I'd like a radio-controlled helicopter in next year's catalogue: one main rotor with collective pitch, plus a tail rotor. It sells as a kit to model shops and flying clubs, about 800 a year. Club members repair things at the bench and don't want to program a stabiliser, so the main rotor has to steady itself without electronics. A gyro on the tail is fine. They'll fly it upside down too, so give it at least 9° of blade pitch both ways. If the motor quits, it must still glide down with the tail under control.

The rotor is 704 mm across and turns at 2,600 rpm. Each blade holder has to stand an 800 N pull. Power is 11.1 V and 380 W, for six minutes of ordinary flying on the packs we already stock: 124 x 39 x 18 mm, 184 g. Keep it under 1 kg ready to fly. With the blades folded it should go into our carry case, 800 x 160 x 280 mm inside. Changing the pack at the field shouldn't need a tool, and you must be able to unplug it with the body still on. Expect dry days, grass and some heavy landings.

We want to sell it at about €650 with everything but the transmitter, so no exotic materials where a plain one will do. We're a small machining shop. Any mould has to be a plain two-part one without slides, and there are only two of us to finish and pack parts.

The designer's answer:

**What the rotor asks for**

1. **Blade pull.** 2,600 rpm is 272 rad/s. A 25 g blade with its centre of mass 196 mm out pulls 0.025 × 0.196 × 272² = 363 N. The 800 N in the brief is therefore a proof load of about 2.2 times the working pull.

2. **Power.** Hovering 0.9 kg on a 0.39 m² disc takes about 27 W in ideal air. I allow three times that for drag and losses: 81 W, or 0.3 N m at the mast. The drive is rated at 0.6 N m, with 1.1 N m at peak. To hold 1.1 N m of reaction on a 471.5 mm arm, the tail must push 2.3 N.

**Steady without a stabiliser**

3. **Flybar above the blades.** With electronics ruled out, two paddles on a bar do the damping. A flybar at fixed height needs a washout block on the mast to keep collective out of the paddles. Instead, the flybar rides on a brass carrier that slides on the hub's column. Two looped links tie it to the swashplate, so it rises with collective. It has 5 mm each way; the swashplate uses 4.5.

4. **Mixing on the grips.** Each mixing lever has arms of 5.5 and 10.5 mm. The swashplate gets 10.5/16 = 66% of the say and the flybar 34%. With collective the whole lever rises, so 10° of pitch on the 19.5 mm pitch arm takes 3.4 mm of lift.

5. **Servos.** Three servos push on the swashplate 120° apart. At 10° a blade tries to flatten with 0.025 × 0.008² × 272² × sin 10° × cos 10° = 0.02 N m, taking 8 mm as its radius of gyration. That is 1 N at each pitch arm. Each servo holds 0.08 N m on a 13 mm horn, or 6 N, so three give 18 N against 2 N plus air loads and friction.

6. **Grips.** They are 7075, because the fork is thin: 1.2 mm of cheek at the bolt. At 800 N the bolt bears on it with 400 / (1.185 × 3) = 113 MPa, well under yield at about 500. A thrust bearing takes the pull to a 4 mm spindle and its M2.5 end screw, which sees 800 / 3.39 = 236 MPa, against 640 at yield if ordered in class 8.8.

7. **Blades.** Routed spruce is cheaper than moulded carbon. A brass rod in the nose brings the centre of mass to about 31% of the chord. Laminate doublers and brass bushes spread the bolt's load at the root.

**One motor, two rotors**

8. **Main gear.** A 3,500 rpm/V outrunner turns 38,850 rpm unloaded. One stage of 11 to 150 teeth gives 2,850 rpm at the rotor, which leaves the governor little room: 2,600 takes 10.1 of the 11.1 V. At peak the acetal teeth carry 1.1 / 0.0375 = 29 N.

9. **Glide.** A roller clutch sits inside the main gear's hub. The tail's drive gear is bolted to the mast instead, so the tail keeps turning when the motor stops.

10. **Belt to the tail.** A shaft needs two bevel pairs and several bearings, and a second motor needs its own controller and draws on a pack that may be nearly flat when the machine has to glide. A 3 mm belt with a quarter twist is one bought part. Gears of 109 and 25 teeth bring the tail to 11,336 rpm. The belt spans 10 mm over its two strands, which suits a 14 mm boom with 13.3 mm inside.

11. **Tail pitch.** One servo low beside the boom works a bellcrank, a sliding ring and a yoke. A screw and nut on each grip cancels half of the blade's flattening moment. Full throw still needs an estimated 0.055 N m, against 0.075 held.

**Legs, boom and nose**

12. **Side plates as legs.** A box frame on separate skids means more brackets and more to bend. Two plates leaning in at 26° serve as both frame and legs, 140 mm wide over their rubber feet. Carbon would be lighter, but the price decides for 2.5 mm phenolic laminate.

13. **Boom.** Unbraced, the tail shaft would sit 390 mm beyond the boom's rear clamp. Two 4 mm struts meet it at 365 mm from the mast, leaving 107 mm to the tail shaft, so the model's 0.35 mm wall is enough in flight: holding the tail bends it to 2.3 × 107 / 50 = 5 MPa, against 276 at yield.

14. **Pack and body.** The pack hangs under a nose tray and balances the tail. The canopy's front pegs slide into forks and its two ears snap over posts. The power plug sits behind the canopy, under the lower deck.

**Making it**

- Decks, cross members, clamps and levers: 6061, milled from flat bar. Six kinds of boom clamp share one slit-ring pattern.
- Hubs, collars, pulleys and swashplate rings: turned from bar, then milled where needed.
- Mast, spindle and 3 mm shafts: 42CrMo4, hardened and ground as bearing seats.
- Main gear, tail drive gear, tail links, hinged link ends, paddles and tail blades: moulded in two-part moulds. With no slides allowed, cross holes and threads are made afterwards in jigs.
- Side plates, battery and radio trays, swashplate guide and fin: routed laminate. Canopy: vacuum-formed PETG, which needs only a former for each half.
- Bought: motor, 40 A controller, servos, gyro, receiver, bearings, clutch, belt and ball links.

**Wiring**

- Full power draws 380 / 11.1 = 34 A through the 40 A controller.
- Its 5 V regulator gives 4 A. Four servos at 0.7 A, with 0.15 A for gyro and receiver, take 2.95 A.
- Ties on the deck rails keep the leads out of the gears.

**Putting it together**

1. Fit the lay shaft, belt, bridge, trays and posts to the lower deck.
2. Add the mast, its spacer, both gears and the clutch sleeve, then the cross bolt.
3. Lower the top deck with its motor; add the upper plate and servos.
4. Slide the boom over the belt into its front clamp, then fit the other clamps and the tail case with its shaft. Draw the boom aft with 15 N to tension the belt, and clamp it.
5. Fit the tail rotor and its controls, then the swashplate, head, flybar and grips. Both grips go on before either blade.
6. Add the blades, electronics, side plates, struts, pack and canopy.

**Against the brief**

- Rotor 704 mm at 2,600 rpm: size met; speed not shown under load. At 34 A the spare 0.97 V allows about 28 mΩ in pack, controller and motor together. Their resistance must be measured; the pinion may need a twelfth tooth.
- Pitch 9° each way: met, at 10°.
- Steady without electronics: provided by the flybar; to be tested.
- Glide with tail control: met by layout; to be flown.
- 800 N per blade holder: to be tested. The metal parts worked out above hold. The thrust bearing's static rating needs confirming, and the blade root averages 800 / (5 × 4.5) = 36 MPa, close to what spruce alone bears along the grain.
- 11.1 V, 380 W: met, as 34 A lies under the controller's 40 and the pack's 54.
- Six minutes: to be tested. The pack holds 24 Wh, so an average of 190 W leaves a fifth in reserve. Constant full power would last under four minutes.
- Stock pack: met, drawn at 124 x 39 x 18 mm and 184 g.
- Under 1 kg: the specification carries 905 g, the estimated sum of the pieces. This sum lies under the limit, but leaves a thin margin: to be weighed once the thicker boom, the lower front feet and the swashplate's new driver, which add to it, are in.
- Carry case: met, at about 720 x 143 x 250 mm in 800 x 160 x 280, with the main rotor across the boom, its blades folded aft, the flybar square to the mast and the tail blades upright.
- Pack change without tools, and unplugging with the body on: met.
- Heavy landings: not met yet. The thin boom will dent, so it needs a thicker wall, to be set by drop tests; this adds weight behind the mast, and the canopy leaves the pack little room to move forward, so the balance is to be checked again. The rest is to be tested.
- Dry days and grass: dry days need no sealing. Grass is not met: the canopy's nose clears flat ground by only 6 mm, so the side plates' front feet must reach lower.
- 800 a year with two people: not shown. Common clamps, simple moulds and drilling jigs help, but some 40 kinds of part are polished; the hours per kit must be added up.
- €650: not costed; those hours and the parts' prices will decide it. Laminate plates, spruce blades, the belt and bar-stock parts serve it.

Weak spots, all still open:

- The hinged links that drag the swashplate round let the spindle teeter freely only about 0.7°, though its rubber rings allow 4°. Beyond that the rods bend, and one that breaks in flight leaves a blade without control. A driver fixed to the mast must turn the swashplate instead, with ball links in place of these hinged ones; its room under the hub is still to be found, and the full teeter is to be tested behind a screen.
- The tail servo's margin is slim. Its load must be measured at full throw; above 0.075 N m it needs a stronger servo.
- A new belt means taking much of the tail drive apart. The buyer must be asked whether clubs will do that; if not, the pulley bridge needs redesigning.

The model that follows has no new driver, thicker boom or lower front feet yet; all three hold up release.

design.py (build123d, millimetres) builds the pieces and their assembly, and ends with product, the parts list, where each made piece names the folder of its shop programs. Its other words: bodies: what moves as one, the first standing still; joins: how the copies of a body hold; joints: a tree, each at 0 in the pose drawn; stops: copies that meet at the end of a range; loops: pins that close a linkage; couples: gears, screws, belts and cables; cables: drawn only; order: each copy with the way it comes from, and how far; show: about six seconds of the product at work; yearly: how many are made in a year; spec: the ratings, loads, sizes and flows of such a product; drives: what moves each axis; tools: tool points with their payload; balances: it walks, flies, swims or balances. Part 1 of 4:

FILE: design.py
"""Radio-controlled collective-pitch helicopter with an overhead flybar, 704 mm rotor."""
from collections import defaultdict, namedtuple
from contextlib import contextmanager
from functools import cache
from math import acos, atan2, cos, degrees, hypot, pi, radians, sin, sqrt, tan

from build123d import *


# Airframe coordinates: x aft along the boom, y to the right, z up the mast, zero where their axes cross.
PX, NX, PY, NY, PZ, NZ = (1, 0, 0), (-1, 0, 0), (0, 1, 0), (0, -1, 0), (0, 0, 1), (0, 0, -1)
SIDES = (-1, 1)
PITCH = {1.6: 0.35, 2: 0.4, 2.5: 0.45, 3: 0.5}  # ISO metric coarse threads
M2_CLEAR, M2_SINK = 2.2, 4.6
LEAD, SLIT = 0.3, 1.6  # lead-in chamfers, and the slit of a clamp
RUN, SLIP = 0.05, 0.03  # play of a running fit, and of one that is slid together
TIGHT, BOND = 0.01, 0.03  # interference of a bearing's seat (N7), room for retaining compound
washer_t = 0.3  # ISO 7089, M2

# Side plates, drawn in (x, v): v runs up their slope
plate_t = 2.5
splay = 26
plate_y, plate_z = 67, -85  # they lean in from this line
tilt, sole_v = 9, 5.2  # the machine stands nose down on their lower edges
wing_screws, wing_v = (71, 80), 103  # into the boom clamps
front_member_v, rear_member_v = 68, 71
front_pad = (60, 78)  # the front member's long pad takes the legs' spreading off its screw
strut_foot = (3, 21)
spare_holes = [(23, 68), (-15, 64), (-31, 47), (-44, 24)]
foot_x, foot_hole_d = (-127, 23), 3.6
foot_d, foot_bore, foot_t, foot_gap = 11, 6, 2.4, 0.5

# Decks and cross members
deck_t = 4
lower_z, deck_z, upper_z = -12, 22, 49  # undersides of lower deck, top deck and upper plate
deck_front, deck_rear = -60, 75
front_edge, rear_edge = 16.5, 12.6  # the top deck's half widths, where the servos are screwed on
upper_posts = [(7, -8), (7, 8), (16, 0)]
lower_rear, lower_halves, rail = 65, (14.5, 13), 3.5  # half widths ahead of the mast and behind it
post_d, post_y, post_seat = 4.5, 9.5, 1  # each end of a post is piloted in a seat
post_seat_d = post_d + 0.02
front_post_x, rear_post_x = -55, 60
member_t, member_bar = 4, 4.5
front_member_x, member_y, tower_screw_y = -3, 11.5, 9
battery_tray_t, tray_t, fin_t, tray_screw_x = 2.5, 2, 1.5, -32
tray_front, tray_rear, tray_half = -178, -27, 19.5
radio_tray_x = (55, 116)

# Canopy
canopy_front, canopy_rear = (-140, -6), (front_member_x, 9.3)  # its grommets, in (x, z)
canopy_wall, glue_line = 0.6, 0.2  # the wall at its thinnest
canopy_dents = [((-62, 34), (-28, 30)), ((-193, -18), (-179, -5)), ((-202, -38), (-167, -35))]  # oval recesses, from end to end in (x, z)
dent_r, dent_depth = 5, 1.5
seam_tape_width, seam_tape_t, seam_end = 8, 0.3, -90
grommet_d, grommet_neck = 7, 4.5
ear_grommet_d, ear_grommet_neck, ear_grommet_bore = 8.5, 6, 4
grommet_front_y, grommet_rear_y = 24.5, 36.7  # where the grommets' bushes begin
peg_length, bulb_d, bulb_length = 5, 4.5, 1.3

# Motor and mast; the motor's face has two M3 at 19 mm
motor_d, motor_base, motor_height = 27.8, 9, 36
motor_shaft, motor_reach, motor_screws, motor_slide = 3.17, 12, 9.5, 0.8
mast_d, mast_wall, mast_z, mast_top = 5, 1.2, -19, 103.5
collar_d, collar_length = 12, 5.5
flat_depth, flat_length = 0.3, 4.2  # under the set screws

# Gears, freewheel and belt
module, backlash = 0.5, 0.06
pinion_teeth, main_teeth, pinion_shift = 11, 150, 0.35
drive_teeth, tail_teeth = 109, 25
motor_x = -module * ((pinion_teeth + main_teeth) / 2 + pinion_shift)
lay_x = module * (drive_teeth + tail_teeth) / 2
pinion_z, pinion_length, pinion_face = 14.5, 11, 7
pinion_neck, pinion_collar_d = 4.5, 8.5
pinion_bore = 3.175  # 1/8 inch motor shaft
main_gear_z, main_gear_face = 15.5, 4.5
web_t, gear_rim, gear_screw_r = 2, 2.8, 9
clutch_z, clutch_length, clutch_d = 8.4, 12, 10
sleeve_d, sleeve_bore, gear_hub_d, gear_flange_d = 6, 5.02, 13, 23
drive_gear_z, drive_gear_face = 6.3, 3.5
drive_hub_z, drive_hub_flat, gear_bolt_z = 0, 4.5, 3
shaft_d, lay_shaft_z, lay_shaft_top = 3, -11, 13
pulley_teeth, pulley_d, groove_d, groove_r = 14, 8.4, 1.2, 4.05
channel, pulley_flange, pulley_hub = 3.6, 11, 7.4
belt_width, belt_t = 3, 0.8
bridge_z, bridge_top = 3.6, 6
bridge_y, bridge_width = 9.5, 8.4
bridge_slack = 0.3  # each way, in the slot for the bridge's second spigot

# Micro servos
servo_length, servo_width, servo_case = 22.4, 12, 21
lug_z, lug_t, lug_span = 15.5, 1.5, 27
servo_offset = 5.5  # from the output to the middle of the case
servo_travel = {"Swash": 45, "Tail": 35}  # degrees each way; the transmitter limits the sum of collective and cyclic
horn_z, horn_t = 24.5, 2
horn_rise = 7  # degrees at mid travel, so that the links clear the main gear at full throw
swash_horn, tail_horn = 13, 8
servo_z, front_servo_x, tail_servo_x = 32, -14, 160

# Swashplate and its guide
swash_z, swash_r, inner_r = 78.5, 34, 14.5  # its centre, and the radii of its fixed and its turning balls
swash_arm, swash_pin_d = 22.9, 3.2
swash_bearing_z = -9
guide_x, guide_t, guide_top, guide_screw_y = 25.5, 2, 92.5, 3

# Ball links, 4.75 mm on M2, and their rods
ball_d, ball_foot, ball_head = 4.75, 3.1, 1.9  # foot and head are measured from the ball's centre
eye_d, eye_t, shank_d = 6.8, 2.2, 3.1
link_length, rod_start = 11.5, 5.5
bush_d, bush_length, pivot_eye_t, shim_t = 3, 3.4, 3.2, 0.3
rod_d, rod_thread, rod_thread_length = 1.4, 1.6, 7
driver_link, flybar_link = 28.5, 30  # between centres
short_rod, servo_rod = 18, 34.5
loop_length, loop_t, loop_window, loop_stud = 38, 3.2, (26, 8), 10

# Rotor head; x along the blades, y along the flybar
rotor_angle, flybar_rock, blade_folds = -11, 14, (0, 7)
blade_z, flybar_z = 109, 140.5
hub_half, hub_flat, hub_high = 9, 6, 6.5
hub_boss, boss_flat, hub_bolt = 14, 4.5, -10.3
column_d, column_top = 12, 46
button_d, button_t = 26, 3
button_screw_r, button_screw_angle = 8.5, 46
window_width, window_half, carrier_travel = 7.3, 11.3, 5
damper_seat, damper_depth, dampers = 7.5, 4.2, (5.9, 8.2)  # O-rings 4 x 2, which fill 83% of their gland
teeter = 4  # degrees each way in the dampers; metal would meet at 7
spindle_d, spindle_half = 4, 37.3
spacer_x, spacer_flange, thrust_width, grip_web = 9.3, 6.4, 3.5, 14
grip_x, grip_d, grip_length = 16.5, 12, 38
grip_bolt, grip_slot, grip_flat = 32.5, 22, 5.2
pitch_arm_r, arm_t, arm_height = 19.5, 3, 4.6
arm_face, arm_seat, arm_screws = 5.5, 14.5, (6, 11)
lever_in, lever_out = 5.5, 10.5  # the mixing lever's arms, to swashplate and flybar

# Flybar
carrier_d, carrier_lug, rock_limit = 15, 8.7, 15
pin_d, pin_shank, pin_thread, pin_head = 2, 2.4, 3, (4, 0.8)  # the seesaw's pivot screws; the head's flats and height
seesaw_d, seesaw_flat, seesaw_half = 8.5, 3.5, 8
flybar_d, flybar_half = 2, 131
flybar_flat = 0.2  # under the arms' set screws
flybar_ball, flybar_collar = 26, 8
flybar_arm_r, flybar_arm_t = 13.5, 4.5
paddle_start, paddle_length = 119, 57
paddle_chord, paddle_t = 26, 4

# Blades
blade_length, blade_chord = 303, 33
blade_t, blade_nose = 4.3, 9.5
root_t, doubler_t, root_end = 4.5, 0.8, -8  # the 450 class root, on M3
root_half, doubler_length, doubler_tip = 6.5, 44, 1.6
root_bush_d = 5
weight_d, weight_y, weight_x = 2.4, -5.5, (40, 290)
tail_blade_length, tail_chord = 50, 17
tail_blade_t, tail_nose = 2.4, 5.5
tail_root_t, tail_root_d = 3, 7.6
fold_range, tail_fold_range = (-101, 109), (-92, 108)  # until the blade meets the end of its fork

# Boom, its clamps and struts
boom_d, boom_x, boom_end = 14, 67, 464
strut_d, strut_socket = 4, 6.5
ferrule_d, ferrule_length = 4.8, 13
boom_slide = 1.5  # each way, to tension the belt
boom_wall, strut_wall = 0.35, 0.4
tray_clamp_x, tray_clamp_y = 103, 8
servo_clamps, rod_guide_x, strut_clamp_x = (149, 192), 314, 365
clamp_t, strut_clamp_t, strut_boss = 4, 5.5, 10.6
ear_half, clamp_z, ring_ear_z = 3.8, -9.7, -10.3  # the clamp screws' height at the boom's root, and further aft
servo_tray_y, rod_z = 14.1, -17

# Tail case and tail rotor
tail_x, tail_y = 471.5, 36.5  # the belt's 904 mm are taut here
tail_angle, tail_pitch, tail_folds = 131, 5, (1, 32)
case_x, case_half, case_floor, cheek_t = 450, 8.2, -9.6, 2
case_screws, case_screw_z, case_clamp_z = (452.6, 461.4), -7.2, 9.4
case_spacer, fin_screw = (483, 0), (442, -1.5)
case_window = (460.5, -2.5, 465.5, 4)
case_dowel_x, dowel_d, dowel_length, case_key_x = 457, 2, 5, 453
tail_shaft_y, tail_shaft_length = -10.5, 51
tail_grip_x, tail_grip_d, tail_grip_length = 4.3, 9, 20.7
tail_bolt, tail_slot, tail_flat = 17.1, 10.2, 4
tail_lip, tail_arm_r, tail_arm_t = 0.8, 8.5, 3
tail_link, yoke_t = 10.4, 4.5
ring_gap, slider_d = 2 * shim_t, 4
ring_t, ring_boss, ring_bush_length = 6.2, 6, 2.4  # the crank pushes 7 mm beside a sleeve 13 long, so that this can't cock
crank_x, crank_top = 457, -11.2
crank_arms, crank_ball, mount_t = (2.8, 2), 6.5, 3  # thickness of the long and the slotted arm

# Electrics
battery_size, battery_x = (124, 39, 18), -129  # it brings the centre of mass to within 5 mm of the mast
straps = (-73, -132.5)
controller_size, controller_x = (52, 24, 8), -104
power_wire, power_bend, throttle_wire, signal_wire = 3.5, 11.5, 1.2, 1.1  # 14, 22 and 26 AWG
power_plug_size, power_plug_x, power_y = (9, 13, 11), -13.5, 3
power_lug_y, power_lug_t = 10.5, 2
receiver_size, receiver_x = (15, 47, 25), 71
gyro_size, gyro_x = (27, 27, 17), 100
tape_t, gyro_tape_t = 1, 4
tie_width, tie_t, tie_loop, tie_x = 2.5, 0.8, 7.2, 30

# Ball bearings: bore, outside, width, inner ring, outer ring's bore, flange and its width
Race = namedtuple("Race", "name bore d width inner outer flange lip", defaults=(0, 0))
MAST_RACE = Race("flanged ball bearing F685ZZ 5x11x5", 5, 11, 5, 6.9, 9.3, 12.5, 1)
SHAFT_RACE = Race("flanged ball bearing MF63ZZ 3x6x2.5", 3, 6, 2.5, 4, 5.2, 7.2, 0.6)
SWASH_RACE = Race("ball bearing 6702ZZ 15x21x4", 15, 21, 4, 16.8, 19.4)
GRIP_RACE = Race("ball bearing MR84ZZ 4x8x3", 4, 8, 3, 5.2, 6.8)
TAIL_RACE = Race("ball bearing MR63ZZ 3x6x2.5", 3, 6, 2.5, 4, 5.2)
LEVER_RACE = Race("flanged ball bearing MF52ZZ 2x5x2.5", 2, 5, 2.5, 3, 4.2, 6.2, 0.6)
FLYBAR_RACE = Race("ball bearing 672ZZ 2x4x2", 2, 4, 2, 2.7, 3.4)
SLIDER_RACE = Race("flanged ball bearing MF74ZZ 4x7x2.5", 4, 7, 2.5, 5, 6.2, 8.2, 0.6)
lever_top = 2 * LEVER_RACE.width + shim_t - LEVER_RACE.lip  # two bearings, with a shim between their inner rings
lever_t = lever_top - LEVER_RACE.lip - 0.1  # a lever is thinner than the room between their flanges, so the pivot screw can't load the balls


# ---------------------------------------------------------------- sketches and holes

def outline(corners, plane=Plane.XY):
    """A flat face through corners (u, v), or (u, v, radius) where the corner is rounded."""
    points, turns = [Vector(c[0], c[1]) for c in corners], []
    for k, corner in enumerate(corners):
        here, radius = points[k], corner[2] if len(corner) > 2 else 0
        back, on = (points[k - 1] - here).normalized(), (points[(k + 1) % len(points)] - here).normalized()
        if radius:
            half = acos(back.dot(on)) / 2
            crown = here + (back + on).normalized() * (radius / sin(half) - radius)
            turns.append((here + back * (radius / tan(half)), crown, here + on * (radius / tan(half))))
        else:
            turns.append((here,))
    edges = []
    for turn, following in zip(turns, turns[1:] + turns[:1]):
        if len(turn) == 3:
            edges.append(Edge.make_three_point_arc(*turn))
        if (following[0] - turn[-1]).length > 1e-6:
            edges.append(Edge.make_line(turn[-1], following[0]))
    return plane * Face(Wire(edges))


def mirrored(corners, axis=1):
    """Half an outline, followed by its image: axis 1 mirrors v, axis 0 mirrors u."""
    return [*corners, *[tuple(-v if k == axis else v for k, v in enumerate(c)) for c in reversed(corners) if c[axis]]]


def box_corners(u0, v0, u1, v1, radius=0):
    return [(u0, v0, radius), (u1, v0, radius), (u1, v1, radius), (u0, v1, radius)]


def disc(d, u=0, v=0, plane=Plane.XY):
    return plane * Pos(u, v) * Face(Wire.make_circle(d / 2))


def polar(radius, angle):
    return radius * cos(radians(angle)), radius * sin(radians(angle))


def hexagon(flats):
    return outline([polar(flats / sqrt(3), 60 * k) for k in range(6)])


def raise_z(face, z0, z1, mode=Mode.ADD):
    """Extrudes a sketch of the XY plane from z0 to z1."""
    extrude(Pos(0, 0, z0) * face, z1 - z0, dir=PZ, mode=mode)


def through(face, mode=Mode.SUBTRACT, reach=60):
    extrude(Pos(face.normal_at() * -reach) * face, 2 * reach, mode=mode)


def turn(section, mode=Mode.ADD):
    """Revolves a half section (radius, z) about Z."""
    revolve(outline(section, Plane.XZ), Axis.Z, mode=mode)


def tube_section(d, bore, z0, z1, edge=0.2, lead=0.2):
    r, b = d / 2, bore / 2
    inside = [(b + lead, z1), (b, z1 - lead), (b, z0 + lead), (b + lead, z0)] if bore and lead else [(b, z1), (b, z0)]
    return [*([(r - edge, z0), (r, z0 + edge), (r, z1 - edge), (r - edge, z1)] if edge else [(r, z0), (r, z1)]), *inside]


Bore = namedtuple("Bore", "kind d at along depth blind mouth far_mouth", defaults=(0,))


def drilled(d, at, along, depth, sink=0):
    return Bore("drill", d, at, along, depth, False, sink)


def tapped(d, at, along, depth, blind=False):
    return Bore("tap", d, at, along, depth, blind, 0)


def reamed(d, at, along, depth, lead=LEAD, both_ends=False, blind=False):
    mouth = lead and d + 2 * lead
    return Bore("ream", d, at, along, depth, blind, mouth, mouth * both_ends)


def seat(at, along, d=post_seat_d, depth=post_seat, lead=0):
    """A round milled pocket with a flat floor."""
    return Bore("seat", d, at, along, depth, False, lead and d + 2 * lead)


def tap_drill(hole):
    """Diameter and full depth of the hole under a thread."""
    return hole.d - PITCH[hole.d], hole.depth + 2 * PITCH[hole.d] * hole.blind


def cut_holes(holes):
    for hole in holes:
        r, mouth, far = hole.d / 2, hole.mouth / 2, hole.far_mouth / 2
        section = [(0, 0), *([(mouth, 0), (r, mouth - r)] if mouth else [(r, 0)]), *([(r, hole.depth + r - far), (far, hole.depth)] if far else [(r, hole.depth)])]
        if hole.blind and hole.kind == "tap":
            core, depth = tap_drill(hole)
            section += [(core / 2, hole.depth), (core / 2, depth), (0, depth + 0.3 * core)]
        else:
            section.append((0, hole.depth + 0.3 * hole.d * hole.blind))
        add(Plane(hole.at, z_dir=hole.along) * Solid.revolve(outline(section, Plane.XZ), 360, Axis.Z), mode=Mode.SUBTRACT)


def gear_outline(teeth, shift=0):
    """Involute teeth, 20 degrees, the first one on +X."""
    pitch, slope = module * teeth / 2, radians(20)
    base, tip, root = pitch * cos(slope), pitch + module * (1 + shift), pitch - module * (1.25 - shift)
    involute = lambda r: tan(acos(min(base / r, 1))) - acos(min(base / r, 1))
    half = lambda r: degrees((module * (pi / 2 + 2 * shift * tan(slope)) - backlash) / (2 * pitch) + involute(pitch) - involute(r))
    edges, step = [], 360 / teeth
    for k in range(teeth):
        rising, falling = ([polar(r, k * step + way * half(r)) for r in (root, (root + tip) / 2, tip)[::-way]] for way in (-1, 1))
        edges += [Edge.make_three_point_arc(*rising), Edge.make_line(rising[-1], falling[0]), Edge.make_three_point_arc(*falling),
                  Edge.make_line(falling[-1], polar(root, (k + 1) * step - half(root)))]
    return Face(Wire(edges))


def aerofoil_points(chord, thickness, nose, edge):
    """The upper side of a symmetric section as (y, z), from its nose at y = -nose to a tail of thickness edge."""
    shares = [(k / 16) ** 2 for k in range(17)]
    shape = lambda s: 5 * (0.2969 * sqrt(s) - 0.126 * s - 0.3516 * s ** 2 + 0.2843 * s ** 3 - 0.1036 * s ** 4)
    return [(s * chord - nose, (thickness - 0.3 * edge) * shape(s) + s * edge / 2) for s in shares]


def aerofoil(chord, thickness, nose, edge):
    points = aerofoil_points(chord, thickness, nose, edge)
    tail = Vector(points[-1]) - Vector(points[-2])
    sides = [Edge.make_spline([Vector(y, way * z) for y, z in points], [Vector(0, way * points[1][1]), Vector(tail.X, way * tail.Y)], parameters=list(range(17)), scale=False)
             for way in SIDES]
    return Plane.YZ * Face(Wire([*sides, Edge.make_line(sides[0] @ 1, sides[1] @ 1)]))


def on_plate(v, depth=plate_t):
    """(y, z) of a point v up the right side plate, depth under its outer face."""
    s, c = sin(radians(splay)), cos(radians(splay))
    return plate_y - v * s - depth * c, plate_z + v * c - depth * s


def plate_screw(v, z):
    """The thread for a side plate's screw in each slanted end of a cross member."""
    y, height = on_plate(v)
    return [tapped(2, (side * y, height, z), (-side * cos(radians(splay)), -sin(radians(splay)), 0), 5, True) for side in SIDES]


# ---------------------------------------------------------------- frame

sole_slope = -tan(radians(tilt)) / cos(radians(splay))
sole_along, sole_across = Vector(1, sole_slope).normalized(), Vector(-sole_slope, 1).normalized()


def sole(x):
    return x, sole_v + sole_slope * x


foot_centres = [Vector(sole(x)) + sole_across * (foot_bore / 2) for x in foot_x]
foot_holes = [tuple(centre + sole_across * ((foot_d + foot_bore) / 4))[:2] for centre in foot_centres]
plate_screws = [(front_member_x, front_member_v), (rear_post_x, rear_member_v), *[(x, wing_v) for x in wing_screws]]
side_plate_holes = [*[drilled(M2_CLEAR, (*p, plate_t), NZ, plate_t) for p in (*plate_screws, strut_foot, *spare_holes)],
                    *[drilled(foot_hole_d, (*p, plate_t), NZ, plate_t) for p in foot_holes]]


def make_side_plate():
    """A landing leg too; a key passes under its tail end to the boom clamps' screws."""
    nose = [(*sole(-166), 1), (-136, 51.5, 30), (-80, 54, 150), (-20, 65, 2), (-43, 73, 2), (-46, 78, 1), (-7, 74, 3), (-5, 82, 2)]
    spine = [(30, 83, 1.6), (12, 91, 1), (31, 92, 4), (52, 110, 5), (84, 108, 3), (86, 97, 3), (64, 83, 6), (65, 61, 6), (40, 47, 40), (19, 27, 6)]
    feet = [(57, 6, 2), (*sole(57), 2), (*sole(-44), 3), (-62, 35, 22), (-96, 43, 18), (*sole(-112), 3)]
    with BuildPart() as plate:
        raise_z(outline(nose + spine + feet), 0, plate_t)
        cut_holes(side_plate_holes)
    return plate.part


def make_foot():
    """A split rubber ring that passes through the plate and round its edge."""
    with BuildPart() as foot:
        raise_z(disc(foot_d), -foot_t / 2, foot_t / 2)
        through(disc(foot_bore))
        through(outline(box_corners(0, -foot_gap / 2, foot_d, foot_gap / 2)))
    return foot.part


deck_posts = [(x, side * post_y) for x in (front_post_x, rear_post_x) for side in SIDES]
bridge_feet = [(lay_x, side * bridge_y) for side in SIDES]
bridge_slot = [(lay_x, bridge_y + side * bridge_slack) for side in SIDES]  # the centres of its two ends
lower_deck_holes = [
    reamed(MAST_RACE.d - TIGHT, (0, 0, deck_t), NZ, deck_t, both_ends=True), reamed(SHAFT_RACE.d - TIGHT, (lay_x, 0, deck_t), NZ, deck_t),
    *[drilled(M2_CLEAR, (*p, deck_t), NZ, deck_t) for p in (*deck_posts, *bridge_feet, *[(front_member_x, s * member_y) for s in SIDES])],
    *[seat((*p, deck_t), NZ) for p in (*deck_posts, bridge_feet[0])],
    *[tapped(2, (x, s * y, deck_t), NZ, deck_t) for x, y in ((tray_screw_x, post_y), (power_plug_x, power_lug_y)) for s in SIDES]]


def make_lower_deck():
    """A round seat places the pulley bridge; a slot sets its angle, and leaves the distance of its spigots free."""
    with BuildPart() as deck:
        front, rear = lower_halves
        raise_z(outline(mirrored([(deck_front, front, 3), (4, front, 10), (10, rear, 10), (lower_rear, rear, 3)])), 0, deck_t)
        for x0, x1, edge in ((-51, -35.5, front), (8.5, 27.5, rear), (39.5, 56, rear)):  # a key reaches the motor's screws through the first
            through(outline(box_corners(x0, rail - edge, x1, edge - rail, 3.5)))
        through(outline(mirrored([(-28.5, front - rail, 2.1), (-18, front - rail, 2.1), (-18, 6.5, 1), (-8.5, 6.5, 2.1)])))  # the power plug's leads rise through this one
        (x, near), (_, far), r = *bridge_slot, post_seat_d / 2
        raise_z(outline(box_corners(x - r, near - r, x + r, far + r, r)), deck_t - post_seat, deck_t, Mode.SUBTRACT)
        cut_holes(lower_deck_holes)
    return deck.part


rear_servo_x = swash_r + swash_horn
lug_holes = [*[tapped(2, (front_servo_x, s * front_edge, deck_t / 2), (0, -s, 0), 5, True) for s in SIDES]]
top_deck_holes = [
    *[drilled(M2_CLEAR, (*p, 0), PZ, deck_t) for p in (*deck_posts, *[(wing_screws[0], s * tower_screw_y) for s in SIDES])],
    *[drilled(M2_CLEAR, (*p, 0), PZ, deck_t, M2_SINK) for p in upper_posts], drilled(9, (0, 0, 0), PZ, deck_t),
    *[seat((*p, 0), PZ) for p in deck_posts], *[seat((*p, deck_t), NZ) for p in upper_posts],
    *lug_holes, tapped(2, (rear_servo_x, rear_edge, deck_t / 2), NY, 4, True)]


def motor_slot(y, width):
    """The motor slides in these to set the mesh"""
    return outline(box_corners(motor_x - width / 2 - motor_slide, y - width / 2, motor_x + width / 2 + motor_slide, y + width / 2, width / 2))


def make_top_deck():
    with BuildPart() as deck:
        raise_z(outline(mirrored([(deck_front, rear_edge, 3), (-48, 14, 20), (-28, 14, 8), (-22, front_edge, 8), (-4, front_edge, 8), (8, rear_edge, 8), (deck_rear, rear_edge, 2)])), 0, deck_t)
        for y, width in ((0, 10), (-motor_screws, 3.3), (motor_screws, 3.3)):
            through(motor_slot(y, width))
        for x0, x1, half in ((-27, -8, 9.5), (21, 44, rear_edge - rail), (50, 66, 5.5)):  # the middle one clears the rear servo's horn
            through(outline(box_corners(x0, -half, x1, half, 2.5)))
        cut_holes(top_deck_holes)
    return deck.part


upper_plate_holes = [
    reamed(MAST_RACE.d - TIGHT, (0, 0, 0), PZ, deck_t, both_ends=True), *[drilled(M2_CLEAR, (*p, 0), PZ, deck_t) for p in upper_posts], *[seat((*p, 0), PZ) for p in upper_posts], *lug_holes,
    tapped(2, (rear_servo_x, rear_edge, deck_t / 2), NY, 6), *[tapped(2, (guide_x, s * guide_screw_y, deck_t / 2), NX, 4.5, True) for s in SIDES]]


def make_upper_plate():
    with BuildPart() as plate:
        left = [(-19, -front_edge, 1.5), (-9, -front_edge, 1.5), (-5, -9, 3), (5, -12, 4), (12, -11, 3), (guide_x, -6, 1)]
        right = [(guide_x, 7.6, 1.6), (rear_servo_x + 4, 7.6, 1.5), (rear_servo_x + 4, rear_edge, 1.5), (4, rear_edge, 4), (-5, 9, 3), (-9, front_edge, 1.5), (-19, front_edge, 1.5)]
        raise_z(outline(left + right), 0, deck_t)
        through(outline(box_corners(-16.5, -9, -8, 9, 3)))
        cut_holes(upper_plate_holes)
    return plate.part


def post_holes(length, d=2, depth=6):
    return [tapped(d, (0, 0, length), NZ, depth, True), tapped(d, (0, 0, 0), PZ, depth, True)]


def post(length):
    with BuildPart() as part:
        turn(tube_section(post_d, 0, 0, length, LEAD))
        cut_holes(post_holes(length))
    return part.part


deck_post_length, upper_post_length = (high - low - deck_t + 2 * post_seat for low, high in ((lower_z, deck_z), (deck_z, upper_z)))


def make_deck_post():
    return post(deck_post_length)


def make_upper_post():
    return post(upper_post_length)


# Cross members are drawn in (y, z) and are member_t thick.
front_member_holes = [*plate_screw(front_member_v, member_t / 2),
                      *[tapped(2, (s * member_y, lower_z, member_t / 2), NY, 5, True) for s in SIDES],
                      *[tapped(2, (s * grommet_rear_y, canopy_rear[1], member_t / 2), (-s, 0, 0), 4.6, True) for s in SIDES]]


def make_front_member():
    """Carries the lower deck on the side plates, dips under the mast collar, and rises to the canopy's ears."""
    ear = canopy_rear[1]
    half = [(8, -21, 2.1), (8, lower_z), (22, lower_z, 2.1), (30.5, ear - 4, 2.1), (30.5, ear + 2.5, 1), (grommet_rear_y, ear + 2.5, 0.5), (grommet_rear_y, ear - 2.5, 0.5), (33.6, ear - 4.5, 2.1),
            (25.7, lower_z - 4, 2.1), (*on_plate(front_pad[1]), 0.5), (*on_plate(front_pad[0]), 0.5), (35.5, -33.6, 1), (27, -29.5, 3), (18, -21, 3), (13, -25, 3)]
    with BuildPart() as member:
        raise_z(outline(mirrored(half, 0)), 0, member_t)
        cut_holes(front_member_holes)
    return member.part


rear_member_top = lower_z - tray_t
rear_member_holes = [*plate_screw(rear_member_v, member_t / 2), *[drilled(M2_CLEAR, (s * post_y, rear_member_top, member_t / 2), NY, member_bar) for s in SIDES]]


def make_rear_member():
    half = [(28, rear_member_top, 4), (*on_plate(rear_member_v + 3), 0.5), (*on_plate(rear_member_v - 3), 0.5), (27, -28.4, 3), (20.5, rear_member_top - member_bar, 4)]
    with BuildPart() as member:
        raise_z(outline(mirrored(half, 0)), 0, member_t)
        cut_holes(rear_member_holes)
    return member.part


def clamp_holes(height, z, blind=False):
    """A screw across a slit: free in the left ear, threaded in the right."""
    return [drilled(M2_CLEAR, (-ear_half, height, z), PX, ear_half), tapped(2, (-ear_half, height, z), PX, 2 * ear_half + 1.1 * blind, blind)]


def boom_ring(wall, thickness, lugs, holes, slit_end=-14, windows=(), blend=1.1):
    """A slit clamp on the boom, drawn in (y, z)."""
    with BuildPart() as ring:
        raise_z(disc(boom_d + 2 * wall), 0, thickness)
        for lug in lugs:
            raise_z(outline(lug), 0, thickness)
        fillet([e for e in ring.edges().filter_by(Axis.Z) if abs(hypot(e.center().X, e.center().Y) - boom_d / 2 - wall) < 0.01 and abs(e.center().Y) > 0.01], blend)
        for window in (box_corners(-SLIT / 2, slit_end, SLIT / 2, 0, SLIT / 2), *windows):
            through(outline(window))
        cut_holes(holes)
    return ring.part


def ring_holes(thickness, height=ring_ear_z, blind=False):
    return [reamed(boom_d + SLIP, (0, 0, thickness), NZ, thickness, both_ends=True), *clamp_holes(height, thickness / 2, blind)]


root_ears = box_corners(-ear_half, lower_z + 0.2, ear_half, -3, 0.5)
wing = [(7, -1), (*on_plate(wing_v - 4), 0.5), (*on_plate(wing_v + 4), 0.5)]
key_z = -case_floor  # the seats of the two screws whose tips key the boom against turning
boom_clamp_holes = [*ring_holes(member_t, clamp_z), *plate_screw(wing_v, member_t / 2)]
rear_boom_clamp_holes = [*boom_clamp_holes, tapped(2, (0, key_z, member_t / 2), NY, 3)]
front_boom_clamp_holes = [*boom_clamp_holes, *[tapped(2, (s * tower_screw_y, deck_z, member_t / 2), NY, 5, True) for s in SIDES]]


def make_front_boom_clamp():
    """Joins the tops of the side plates, and carries the top deck's tail end."""
    tower = mirrored([*wing, (rear_edge, 12, 3.2), (rear_edge, deck_z, 0.5)], 0)
    return boom_ring(1.2, member_t, [root_ears, tower], front_boom_clamp_holes, windows=[box_corners(-6, 10, 6, deck_z - 3, 3.2)])


def make_rear_boom_clamp():
    return boom_ring(1.2, member_t, [root_ears, mirrored([*wing, (6, key_z, 6)], 0)], rear_boom_clamp_holes)


tray_clamp_holes = [*ring_holes(member_t, clamp_z, True), tapped(2, (tray_clamp_y, lower_z, member_t / 2), PY, 5, True)]


def make_tray_clamp():
    """Hangs the radio tray's tail end on the boom."""
    foot = [(-ear_half, -3), (-ear_half, lower_z + 0.2, 0.5), (0, lower_z + 0.2), (0, lower_z), (tray_clamp_y + 2.2, lower_z, 0.5), (tray_clamp_y + 2.2, -4, 2), (7, -1)]
    return boom_ring(1.2, member_t, [foot], tray_clamp_holes)


bridge_foot, bridge_leg, bridge_spigot = lower_z + deck_t, 5.4, post_seat - 0.1
bridge_holes = [*[tapped(2, (s * bridge_y, 0, bridge_foot - bridge_spigot), PZ, 6, True) for s in SIDES], reamed(SHAFT_RACE.d - TIGHT, (0, 0, bridge_z), PZ, bridge_top - bridge_z, 0.2)]


def make_pulley_bridge():
    """Holds the upper bearing of the tail drive's lay shaft; the belt leaves between its legs, and a spigot on each pilots it in the deck."""
    with BuildPart() as bridge:
        reach, gap = bridge_y + bridge_leg / 2, bridge_y - bridge_leg / 2
        raise_z(outline(box_corners(-reach, -bridge_width / 2, reach, bridge_width / 2, 2.5)), bridge_foot, bridge_top)
        through(outline(box_corners(-gap, lower_z, gap, bridge_z), Plane.XZ))
        for s in SIDES:
            raise_z(disc(post_d, s * bridge_y), bridge_foot - bridge_spigot, bridge_foot)
        cut_holes(bridge_holes)
    return bridge.part


bar_screw_y = 12
battery_tray_holes = [drilled(M2_CLEAR, (x, s * y, 0), PZ, battery_tray_t, M2_SINK)
                      for x, y in ((front_post_x, post_y), (tray_screw_x, post_y), (canopy_front[0], bar_screw_y)) for s in SIDES]


def make_battery_tray():
    with BuildPart() as tray:
        raise_z(outline(mirrored([(tray_front, 10, 4), (-146, tray_half, 10), (-58, tray_half, 10), (-45, lower_halves[0], 10), (tray_rear, lower_halves[0], 3)])), 0, battery_tray_t)
        for s in SIDES:  # for the key of the motor's screws
            through(motor_slot(s * motor_screws, 3.3))
        cut_holes(battery_tray_holes)
    return tray.part


radio_tray_holes = [*[drilled(M2_CLEAR, (rear_post_x, s * post_y, 0), PZ, tray_t) for s in SIDES], drilled(M2_CLEAR, (tray_clamp_x, tray_clamp_y, 0), PZ, tray_t, M2_SINK)]


def make_radio_tray():
    with BuildPart() as tray:
        half = [(radio_tray_x[0], 22, 2), (80, 22, 3), (86, 14, 3), (radio_tray_x[1], 14, 2)]
        raise_z(outline(mirrored(half)), 0, tray_t)
        cut_holes(radio_tray_holes)
    return tray.part


canopy_bar_holes = [tapped(2, (s * bar_screw_y, lower_z, member_t / 2), PY, 4.5) for s in SIDES]


def make_canopy_bar():
    """On the battery tray; the canopy's front pegs slide into its two forks"""
    z, tip, root, gap = canopy_front[1], grommet_front_y - 0.5, grommet_front_y - peg_length - 2, post_d / 2 + 0.1
    prongs = [(tip, z - gap - 2, 0.5), (tip, z - gap, 0.5), (root, z - gap, 2.1), (root, z + gap, 2.1), (tip, z + gap, 0.5), (tip, z + gap + 2, 0.5)]
    half = [(17, lower_z, 1), (19, z - gap - 2, 2.1), *prongs, (16, z + gap + 2, 2), (14.6, lower_z + 4.5, 2.1)]
    with BuildPart() as bar:
        raise_z(outline(mirrored(half, 0)), 0, member_t)
        cut_holes(canopy_bar_holes)
    return bar.part


peg_section, peg_holes = tube_section(post_d, 0, 0, peg_length, LEAD), [tapped(2, (0, 0, peg_length), NZ, peg_length)]


def make_canopy_peg():
    return turned(peg_section, peg_holes)


bush_top = bush_length / 2
ear_post_r, ear_post_top = ear_grommet_bore / 2, bush_top + bulb_length
canopy_post_section = [(1.05, -ball_foot), (2.7, -ball_foot), (2.7, -bush_top), (ear_post_r, -bush_top), (ear_post_r, bush_top), (bulb_d / 2, bush_top + 0.25), (bulb_d / 2, bush_top + 0.5), (1.9, ear_post_top), (1.05, ear_post_top)]


def make_canopy_post():
    """An ear's grommet passes freely over the screw's head, and snaps over this coned bulb."""
    return turned(canopy_post_section)


guide_holes = [drilled(M2_CLEAR, (s * guide_screw_y, upper_z + deck_t / 2, guide_t), NZ, guide_t) for s in SIDES]


def make_swash_guide():
    """The swashplate's rear pin runs in its slot."""
    slot = swash_pin_d / 2 + 2 * RUN
    with BuildPart() as guide:
        raise_z(outline(mirrored([(9, deck_z + deck_t + 0.2, 1), (9, upper_z - 7, 4), (5.5, upper_z - 2, 4), (5.5, 70, 30), (4.5, guide_top, 4)], 0)), 0, guide_t)
        through(outline(box_corners(-slot, swash_z - 12, slot, guide_top - 2.5, slot)))
        cut_holes(guide_holes)
    return guide.part


# Canopy sections: x, bottom, top, half width, fullness. Those behind x = -85 are mostly trimmed away.
canopy_rows = [(-229, -36.5, -33, 1.5, 2), (-226.5, -39, -29, 4.3, 2), (-220, -42, -22, 9, 2), (-210, -44.3, -13, 14.6, 2.1), (-198, -46, -3.5, 19.9, 2.2), (-183, -47.5, 7, 23.4, 2.3),
               (-165, -49, 17, 25.7, 2.3), (-145, -50.5, 26, 27.5, 2.35), (-120, -51.5, 35.5, 30.2, 2.5), (-90, -52, 43.5, 33.6, 2.8), (-58, -52, 50.5, 37, 3.2), (-25, -51, 56, 39.4, 3.6),
               (-5, -50.5, 57.8, 39.9, 3.7), (16, -50, 59, 40, 3.7)]
canopy_trim = [(-240, -60), (-75, -60), (-68, -30, 40), (-53, -6, 20), (-20, 0.5, 100), (15, 7, 1.5), (-8, 17.5, 18), (-22, 34, 3), (-120, 50), (-240, 50)]
canopy_draft = 4


def canopy_section(x, bottom, top, half, fullness, hand, skirt):
    """Half a section, seam down, on a skirt that reaches below the seam."""
    middle, high, lean = (top + bottom) / 2, (top - bottom) / 2, tan(radians(canopy_draft))
    points = []
    for k in range(17):
        c, s = cos(k * pi / 16), sin(k * pi / 16)
        r = (abs(c) ** fullness + s ** fullness) ** (-1 / fullness)
        points.append(Vector(x, hand * (middle + (high - lean * half * r * s) * r * c), half * r * s))
    ways = [Vector(0, -hand * lean, way) for way in (1, -1)]
    feet = [points[k] - ways[k] * (way * skirt) for k, way in ((0, 1), (-1, -1))]
    curve = Edge.make_spline([feet[0], *points, feet[1]], parameters=[-0.5, *range(17), 16.5])
    return Wire([curve, Edge.make_line(curve @ 1, curve @ 0)])


@cache
def canopy_body(hand, wall=0.0):
    """The solid under one half's outer skin, or with wall under its inner skin."""
    rows, sections = canopy_rows, []
    for k, (x, bottom, top, half, fullness) in enumerate(rows):
        before, after = rows[max(k - 1, 0)], rows[min(k + 1, len(rows) - 1)]
        inset = [wall * min(hypot(1, (after[i] - before[i]) / (after[0] - before[0])), 2.2 if k else 0.8) for i in (1, 2, 3)]
        sections.append(canopy_section(x + wall * (k == 0), bottom + inset[0], top - inset[1], half - inset[2], fullness, hand, (half - inset[2]) * pi / 32))
    return Solid.make_loft(sections)


def dent(hand, ends, wall):
    """A long ellipsoid that dips into the skin midway between two places."""
    a, b = (Vector(x, hand * z, 60) for x, z in ends)
    (start, _), (end, _), (middle, normal) = (canopy_body(hand).find_intersection_points(Axis(p, NZ))[0] for p in (a, b, (a + b) / 2))
    half = Edge.make_ellipse(0.9 * (end - start).length + wall, dent_r + wall, start_angle=0, end_angle=180)
    place = Plane(middle + normal * (dent_r - dent_depth), x_dir=normal.cross(end - start).cross(normal), z_dir=normal)
    return place.location * Rot(90, 0, 0) * Solid.revolve(Face(Wire([half, Edge.make_line(half @ 1, half @ 0)])), 360, Axis.X)


@cache
def dented_body(hand, wall=0.0):
    with BuildPart() as body:
        add(canopy_body(hand, wall))
        for ends in canopy_dents:
            add(dent(hand, ends, wall), mode=Mode.SUBTRACT)
    return body.part


def canopy_holes(hand):
    return [drilled(d, (x, hand * z, 45), NZ, 25) for d, (x, z) in ((grommet_neck, canopy_front), (ear_grommet_neck, canopy_rear))]


def canopy_half(hand):
    """Vacuum formed, seam down; hand 1 is the left half."""
    with BuildPart() as half:
        add(dented_body(hand))
        raise_z(outline([(x, hand * z, *r) for x, z, *r in canopy_trim]), 0, 50, Mode.INTERSECT)
        add(dented_body(hand, canopy_wall), mode=Mode.SUBTRACT)
        cut_holes(canopy_holes(hand))
    return half.part


def make_seam_tape():
    """Laps both halves of the canopy from inside, all round the nose."""
    with BuildPart() as tape:
        add(canopy_body(1, canopy_wall))
        raise_z(outline(box_corners(-240, -60, seam_end, 60)), -glue_line / 2, seam_tape_width / 2, Mode.INTERSECT)
        add(canopy_body(1, canopy_wall + seam_tape_t), mode=Mode.SUBTRACT)
        mirror(about=Plane.XY.offset(-glue_line / 2))
    return tape.part


def make_left_canopy():
    return canopy_half(1)


def make_right_canopy():
    return canopy_half(-1)


# ---------------------------------------------------------------- drive train

collar_heights = (lower_z - MAST_RACE.lip, upper_z + deck_t + MAST_RACE.lip)
collar_screw = 3
mast_length = mast_top - mast_z
mast_holes = [drilled(2.1, (0, mast_d / 2, z - mast_z), NY, mast_d) for z in (gear_bolt_z, blade_z + hub_bolt)]
mast_flats = [z + way * collar_screw - mast_z for z, way in zip(collar_heights, SIDES)]


def shaft(d, length, flats=(), holes=(), bore=0):
    """Hardened and ground, with chamfered ends and set screw flats on +Y."""
    with BuildPart() as part:
        turn(tube_section(d, bore, 0, length, LEAD, 0))
        for z in flats:
            through(outline(box_corners(d / 2 - flat_depth, z - flat_length / 2, d, z + flat_length / 2), Plane.YZ))
        cut_holes(holes)
    return part.part


def make_mast():
    return shaft(mast_d, mast_length, mast_flats, mast_holes, mast_d - 2 * mast_wall)


collar_section = [(mast_d / 2 + LEAD, collar_length), (mast_d / 2, collar_length - LEAD), (mast_d / 2, 0), (3.4, 0), (3.4, 0.5), (collar_d / 2 - LEAD, 0.5), (collar_d / 2, 0.5 + LEAD),
                  (collar_d / 2, collar_length - LEAD), (collar_d / 2 - LEAD, collar_length)]
collar_holes = [tapped(3, (0, collar_d / 2, collar_screw), NY, collar_d / 2 - 1)]


def turned(section, holes=()):
    with BuildPart() as part:
        turn(section)
        cut_holes(holes)
    return part.part


def make_mast_collar():
    return turned(collar_section, collar_holes)


sleeve_length = clutch_z + clutch_length + 0.1 - drive_hub_z
sleeve_top = sleeve_length + 1.2
sleeve_section = [(sleeve_bore / 2, 0), (sleeve_d / 2 - 0.2, 0), (sleeve_d / 2, 0.2), (sleeve_d / 2, sleeve_length), (4, sleeve_length), (4, sleeve_top), (sleeve_bore / 2, sleeve_top)]
sleeve_holes = [drilled(2.1, (0, sleeve_d / 2, gear_bolt_z - drive_hub_z), NY, sleeve_d)]


def make_clutch_sleeve():
    """The hard track of the one-way bearing."""
    return turned(sleeve_section, sleeve_holes)


mast_spacer_z = collar_heights[0] + MAST_RACE.width
mast_spacer_section = tube_section(6.8, mast_d + 0.1, 0, drive_hub_z - mast_spacer_z, 0, 0.2)


def make_mast_spacer():
    """The bolted sleeve stands on it, and it on the lower bearing's inner ring: it sets the height of mast and gears"""
    return turned(mast_spacer_section)


gear_seat = main_gear_z - clutch_z
gear_screws = [polar(gear_screw_r, 45 + 90 * k) for k in range(4)]
cup_seat = clutch_d - 3 * TIGHT
gear_hub_section = [(cup_seat / 2, 0), (gear_hub_d / 2 - LEAD, 0), (gear_hub_d / 2, LEAD), (gear_hub_d / 2, gear_seat - 3), (gear_flange_d / 2, gear_seat - 3), (gear_flange_d / 2, gear_seat), (gear_hub_d / 2, gear_seat),
                    (gear_hub_d / 2, clutch_length - LEAD), (gear_hub_d / 2 - LEAD, clutch_length), (cup_seat / 2 + LEAD, clutch_length), (cup_seat / 2, clutch_length - LEAD)]
gear_hub_holes = [tapped(2, (*p, gear_seat), NZ, 3) for p in gear_screws]


def make_gear_hub():
    return turned(gear_hub_section, gear_hub_holes)


def web(teeth, windows):
    """A moulded gear's web with six round windows (radius, diameter); it runs into the rim with a fillet."""
    rim = module * teeth / 2 - gear_rim
    turn([(0, 0), (rim + 0.5, 0), (rim + 0.5, web_t + 1.5), (rim, web_t + 1.5), (rim, web_t, 0.8), (0, web_t)])
    for k in range(6):
        through(disc(windows[1], *polar(windows[0], 30 + 60 * k)))


def toothed_rim(teeth, face):
    raise_z(Face(gear_outline(teeth).outer_wire(), [Wire.make_circle(module * teeth / 2 - gear_rim)]), 0, face)


def make_main_gear():
    with BuildPart() as gear:
        web(main_teeth, (23.5, 17))
        through(disc(gear_hub_d + 0.1))
        for p in gear_screws:
            through(disc(M2_CLEAR, *p))
        toothed_rim(main_teeth, main_gear_face)
    return gear.part


drive_gear_holes = [drilled(2.1, (0, drive_hub_flat, gear_bolt_z - drive_gear_z), NY, 2 * drive_hub_flat)]


def make_tail_drive_gear(holes=drive_gear_holes):
    with BuildPart() as gear:
        web(drive_teeth, (16, 12))
        raise_z(outline(box_corners(-5, -drive_hub_flat, 5, drive_hub_flat, 2.8)), drive_hub_z - drive_gear_z, 0)
        fillet([e for e in gear.edges() if abs(e.center().Z) < 0.01 and e.center().length < 7], 0.8)
        through(disc(sleeve_d + 0.04))
        cut_holes(holes)
        toothed_rim(drive_teeth, drive_gear_face)
    return gear.part


pinion_tip = module * (pinion_teeth / 2 + 1 + pinion_shift)
pinion_collar_length, neck_r = pinion_length - pinion_face, (pinion_neck - SLIP) / 2
pinion_screw = pinion_face + pinion_collar_length / 2
pinion_section = [(pinion_tip - 0.2, 0), (pinion_tip, 0.2), (pinion_tip, pinion_face), (neck_r, pinion_face), (neck_r, pinion_length - 0.2), (neck_r - 0.2, pinion_length),
                  (pinion_bore / 2 + 0.2, pinion_length), (pinion_bore / 2, pinion_length - 0.2), (pinion_bore / 2, 0.2), (pinion_bore / 2 + 0.2, 0)]
pinion_holes = [drilled(2.1, (neck_r, 0, pinion_screw), NX, neck_r - 1)]


def make_motor_pinion():
    with BuildPart() as pinion:
        turn(pinion_section)
        raise_z(gear_outline(pinion_teeth, pinion_shift), 0, pinion_length, Mode.INTERSECT)
        cut_holes(pinion_holes)
    return pinion.part


pinion_collar_section = tube_section(pinion_collar_d, pinion_neck, 0, pinion_collar_length)
pinion_collar_holes = [tapped(2, (pinion_collar_d / 2, 0, pinion_collar_length / 2), NX, pinion_collar_d / 2 - 1.5)]


def make_pinion_collar():
    """Its set screw passes through the pinion's neck to the motor shaft's flat; a piece of its own, so that the hob runs out."""
    return turned(pinion_collar_section, pinion_collar_holes)


tail_pinion_tip, tail_pinion_length = module * (tail_teeth / 2 + 1), lay_shaft_top - drive_gear_z
tail_pinion_section = [(shaft_d / 2 + 0.2, 0), (shaft_d / 2, 0.2), (shaft_d / 2, tail_pinion_length), (3.7, tail_pinion_length), (4, tail_pinion_length - LEAD), (4, drive_gear_face), (tail_pinion_tip, drive_gear_face), (tail_pinion_tip, 0)]
tail_pinion_screw = (drive_gear_face + tail_pinion_length) / 2
tail_pinion_holes = [tapped(2, (0, 4, tail_pinion_screw), NY, 3)]


def make_tail_pinion():
    with BuildPart() as pinion:
        turn(tail_pinion_section)
        raise_z(gear_outline(tail_teeth), 0, tail_pinion_length, Mode.INTERSECT)
        cut_holes(tail_pinion_holes)
    return pinion.part


pulley_screw, front_boss, tail_boss = -4.7, bridge_z - SHAFT_RACE.lip, case_half - SHAFT_RACE.lip
lay_shaft_length = lay_shaft_top - lay_shaft_z
lay_shaft_flats = [z - lay_shaft_z for z in (pulley_screw, drive_gear_z + tail_pinion_screw - 0.8)]


def make_lay_shaft():
    return shaft(shaft_d, lay_shaft_length, lay_shaft_flats)


def pulley_section(below, above):
    """The belt's channel is at z = 0; the ends lie between two inner rings, with end float."""
    c, f, r = channel / 2, pulley_flange / 2, shaft_d / 2
    neck = [(3, c + 0.7), (3, above - 1.2), (2, above - 0.2)] if above > 4 else [(2, c + 0.7)]
    return [(r, -below), (2, -below), (2, 0.4 - below), (4, 0.4 - below), (4, -c - 0.7), (f, -c - 0.7), (f, -c), (pulley_d / 2, -c), (pulley_d / 2, c), (f, c), (f, c + 0.7), *neck, (2, above), (r + 0.2, above), (r, above - 0.2)]


pulley_grooves = [polar(groove_r, k * 360 / pulley_teeth) for k in range(pulley_teeth)]
pulley_holes = [tapped(2, (0, 4, pulley_screw), NY, 3)]


def pulley(below, above):
    """14 round grooves for a GT2 belt, 2 mm pitch."""
    with BuildPart() as part:
        turn(pulley_section(below, above))
        for p in pulley_grooves:
            raise_z(disc(groove_d, *p), -channel / 2, channel, Mode.SUBTRACT)
        cut_holes(pulley_holes)
    return part.part


def make_front_pulley():
    return pulley(pulley_hub - RUN, front_boss - RUN)


def make_tail_pulley():
    return pulley(tail_boss - RUN, tail_boss - RUN)


# ---------------------------------------------------------------- swashplate and links

swash_seat_r, swash_spigot_r = (SWASH_RACE.d + BOND) / 2, (SWASH_RACE.bore - BOND) / 2
swash_ring_section = [(9.8, -10.6), (12.6, -10.6), (12.6, -8.2), (16.5, -8.2), (23.2, -3.2), (23.2, 2.4), (19.4, 2.4), (19.4, -2.6), (15.4, -5.6), (swash_seat_r + LEAD, -5.6), (swash_seat_r, -5.6 - LEAD),
                      (swash_seat_r, swash_bearing_z), (9.8, swash_bearing_z)]
swash_angles = (0, 120, 240)
swash_ring_holes = [tapped(2, (*polar(swash_arm, a), 0), (*polar(-1, a), 0), 3.6) for a in swash_angles]


def star(d, reach, width, angles, blend):
    """A disc with straight arms."""
    with BuildSketch() as sketch:
        Circle(d / 2)
        for angle in angles:
            add(Rot(0, 0, angle) * outline(box_corners(0, -width / 2, reach, width / 2)))
        fillet([v for v in sketch.vertices() if abs(hypot(v.X, v.Y) - d / 2) < 1e-4 and any(abs(abs((Rot(0, 0, -a) * Pos(v.X, v.Y)).position.Y) - width / 2) < 1e-4 for a in angles)], blend)
    return sketch.sketch.face()


def make_fixed_swash_ring():
    with BuildPart() as ring:
        turn(swash_ring_section)
        through(star(25.4, swash_arm, 4.4, swash_angles, 3.2), Mode.INTERSECT)
        cut_holes(swash_ring_holes)
    return ring.part


lug_r, ball_race_d, ball_race_t = inner_r - ball_foot, 14, 4
ball_seat = ball_race_d + BOND
turning_ring_section = [(6.1, swash_bearing_z), (swash_spigot_r - LEAD, swash_bearing_z), (swash_spigot_r, swash_bearing_z + LEAD), (swash_spigot_r, swash_bearing_z + SWASH_RACE.width),
                        (8.3, swash_bearing_z + SWASH_RACE.width), (8.3, -2.6), (12, -2.6), (12, 2.6), (ball_seat / 2 + LEAD, 2.6), (ball_seat / 2, 2.6 - LEAD), (ball_seat / 2, -ball_race_t / 2), (6.1, -ball_race_t / 2)]
turning_ring_holes = [tapped(2, (*polar(lug_r, a), 0), (*polar(-1, a), 0), lug_r - 6.5) for a in (0, 90, 180, 270)]

def make_turning_swash_ring():
    with BuildPart() as ring:
        turn(turning_ring_section)
        through(star(18, lug_r, 4.6, (0, 90, 180, 270), 2.1), Mode.INTERSECT)
        cut_holes(turning_ring_holes)
    return ring.part


swash_pin_length = swash_r - ball_foot - swash_arm
swash_pin_section = tube_section(swash_pin_d, 2.1, 0, swash_pin_length, 0.1, 0)


def make_swash_pin():
    return turned(swash_pin_section)


bush_section = [(1.05, -ball_foot), (2, -ball_foot), (2, -bush_top), (bush_d / 2 - 0.02, -bush_top), (bush_d / 2 - 0.02, bush_top), (1.05, bush_top)]


def make_pivot_bush():
    """Clamped by an M2 screw; it carries a link's eye or a canopy grommet."""
    return turned(bush_section)


def rod(length):
    """Wire with an M1.6 thread rolled on each end."""
    with BuildPart() as part:
        raise_z(disc(rod_d), 0, length)
        for z in (0, length - rod_thread_length):
            raise_z(disc(rod_thread), z, z + rod_thread_length)
    return part.part


def make_head_rod():
    return rod(short_rod)


def make_servo_rod():
    return rod(servo_rod)


def make_tail_rod():
    """Thicker wire, so that it doesn't buckle when it pushes."""
    return turned(tube_section(rod_thread, 0, 0, tail_rod, 0.2))


hinged_eye_holes = [tapped(rod_thread, (link_length, 0, 0), NX, 6.5, True), reamed(bush_d, (0, 0, pivot_eye_t / 2), NZ, pivot_eye_t, 0)]


def make_hinged_eye(holes=hinged_eye_holes):
    """The end of a link that swings in one plane only."""
    with BuildPart() as eye:
        raise_z(disc(5.6), -pivot_eye_t / 2, pivot_eye_t / 2)
        raise_z(outline(mirrored([(0, 2.2), (link_length, 1.7)])), -pivot_eye_t / 2, pivot_eye_t / 2)
        cut_holes(holes)
    return eye.part


loop_holes = [tapped(rod_thread, (s * loop_length / 2, 0, 0), (-s, 0, 0), (loop_length - loop_window[0]) / 2 + 0.5) for s in SIDES]


def make_looped_link():
    """Passes round the spindle on its way from swashplate to flybar."""
    a, b = loop_window[0] / 2, loop_window[1] / 2
    quarter = [(loop_length / 2, 1.8, 0.5), (a + 3, 1.8, 2.1), (a - 1, b + 1.5, 6)]
    with BuildPart() as link:
        raise_z(outline(mirrored(mirrored(quarter, 0))), -loop_t / 2, loop_t / 2)
        through(outline(box_corners(-a, -b, a, b, b)))
        cut_holes(loop_holes)
    return link.part


# ---------------------------------------------------------------- rotor head

flybar_rise = flybar_z - blade_z
hub_section = [(2.4, -2), (2.4, -2.5), (mast_d / 2, -2.5), (mast_d / 2, LEAD - hub_boss), (mast_d / 2 + LEAD, -hub_boss), (4.7, -hub_boss), (5.2, 0.5 - hub_boss), (5.2, -hub_high), (8.5, -hub_high), (11, 2.5 - hub_high),
               (11, hub_high - 2.5), (8.5, hub_high), (column_d / 2 - 0.02, hub_high), (column_d / 2 - 0.02, column_top - LEAD), (column_d / 2 - 0.02 - LEAD, column_top), (0, column_top), (0, -0.5)]
hub_holes = [drilled(5.2, (hub_half, 0, 0), NX, 2 * hub_half), drilled(2.1, (0, boss_flat, hub_bolt), NY, 2 * boss_flat), tapped(2, (0, 0, column_top), NZ, 5)]


def make_head_hub():
    with BuildPart() as hub:
        turn(hub_section)
        raise_z(outline(box_corners(-hub_half, -hub_flat, hub_half, hub_flat)), -hub_boss, column_top, Mode.INTERSECT)
        for s in SIDES:
            through(outline(box_corners(s * boss_flat, -hub_boss, s * hub_flat, -hub_high), Plane.YZ))
            extrude(disc(damper_seat, plane=Plane.YZ.offset(s * hub_half)), damper_depth, dir=(-s, 0, 0), mode=Mode.SUBTRACT)
        through(outline(box_corners(-window_width / 2, flybar_rise - window_half, window_width / 2, flybar_rise + window_half, 2.1), Plane.XZ))
        slot = pin_shank / 2 + RUN  # its ends stop the carrier
        through(outline(box_corners(-slot, flybar_rise - carrier_travel - slot, slot, flybar_rise + carrier_travel + slot, slot), Plane.YZ))
        cut_holes(hub_holes)
    return hub.part


button_section = [(M2_CLEAR / 2, 0), (column_d / 2, 0), (button_d / 2 - 3, button_t - 1.4), (button_d / 2, button_t - 1), (button_d / 2, button_t), (M2_SINK / 2, button_t),
                  (M2_CLEAR / 2, button_t - (M2_SINK - M2_CLEAR) / 2)]
button_screws = [polar(button_screw_r, button_screw_angle + 180 * k) for k in range(2)]
button_holes = [tapped(2, (*p, button_t), NZ, button_t) for p in button_screws]


def make_head_button():
    return turned(button_section, button_holes)


spindle_holes = post_holes(2 * spindle_half, 2.5, 6.5)


def make_spindle():
    return shaft(spindle_d, 2 * spindle_half, holes=spindle_holes)


spacer_length, spacer_bore = grip_x - spacer_x, spindle_d + 0.03
spacer_section = [(spacer_bore / 2, 0), (spacer_flange / 2, 0), (spacer_flange / 2, 1), (2.6, 1.6), (2.6, spacer_length), (spacer_bore / 2, spacer_length)]


def make_damper_spacer():
    """It stays outside the hub, and touches only the O-ring."""
    return turned(spacer_section)


seat_r, fork_r = (GRIP_RACE.d - TIGHT) / 2, (GRIP_RACE.d + BOND) / 2  # the root's bearing is pressed to a shoulder; the fork's slides in and is bonded
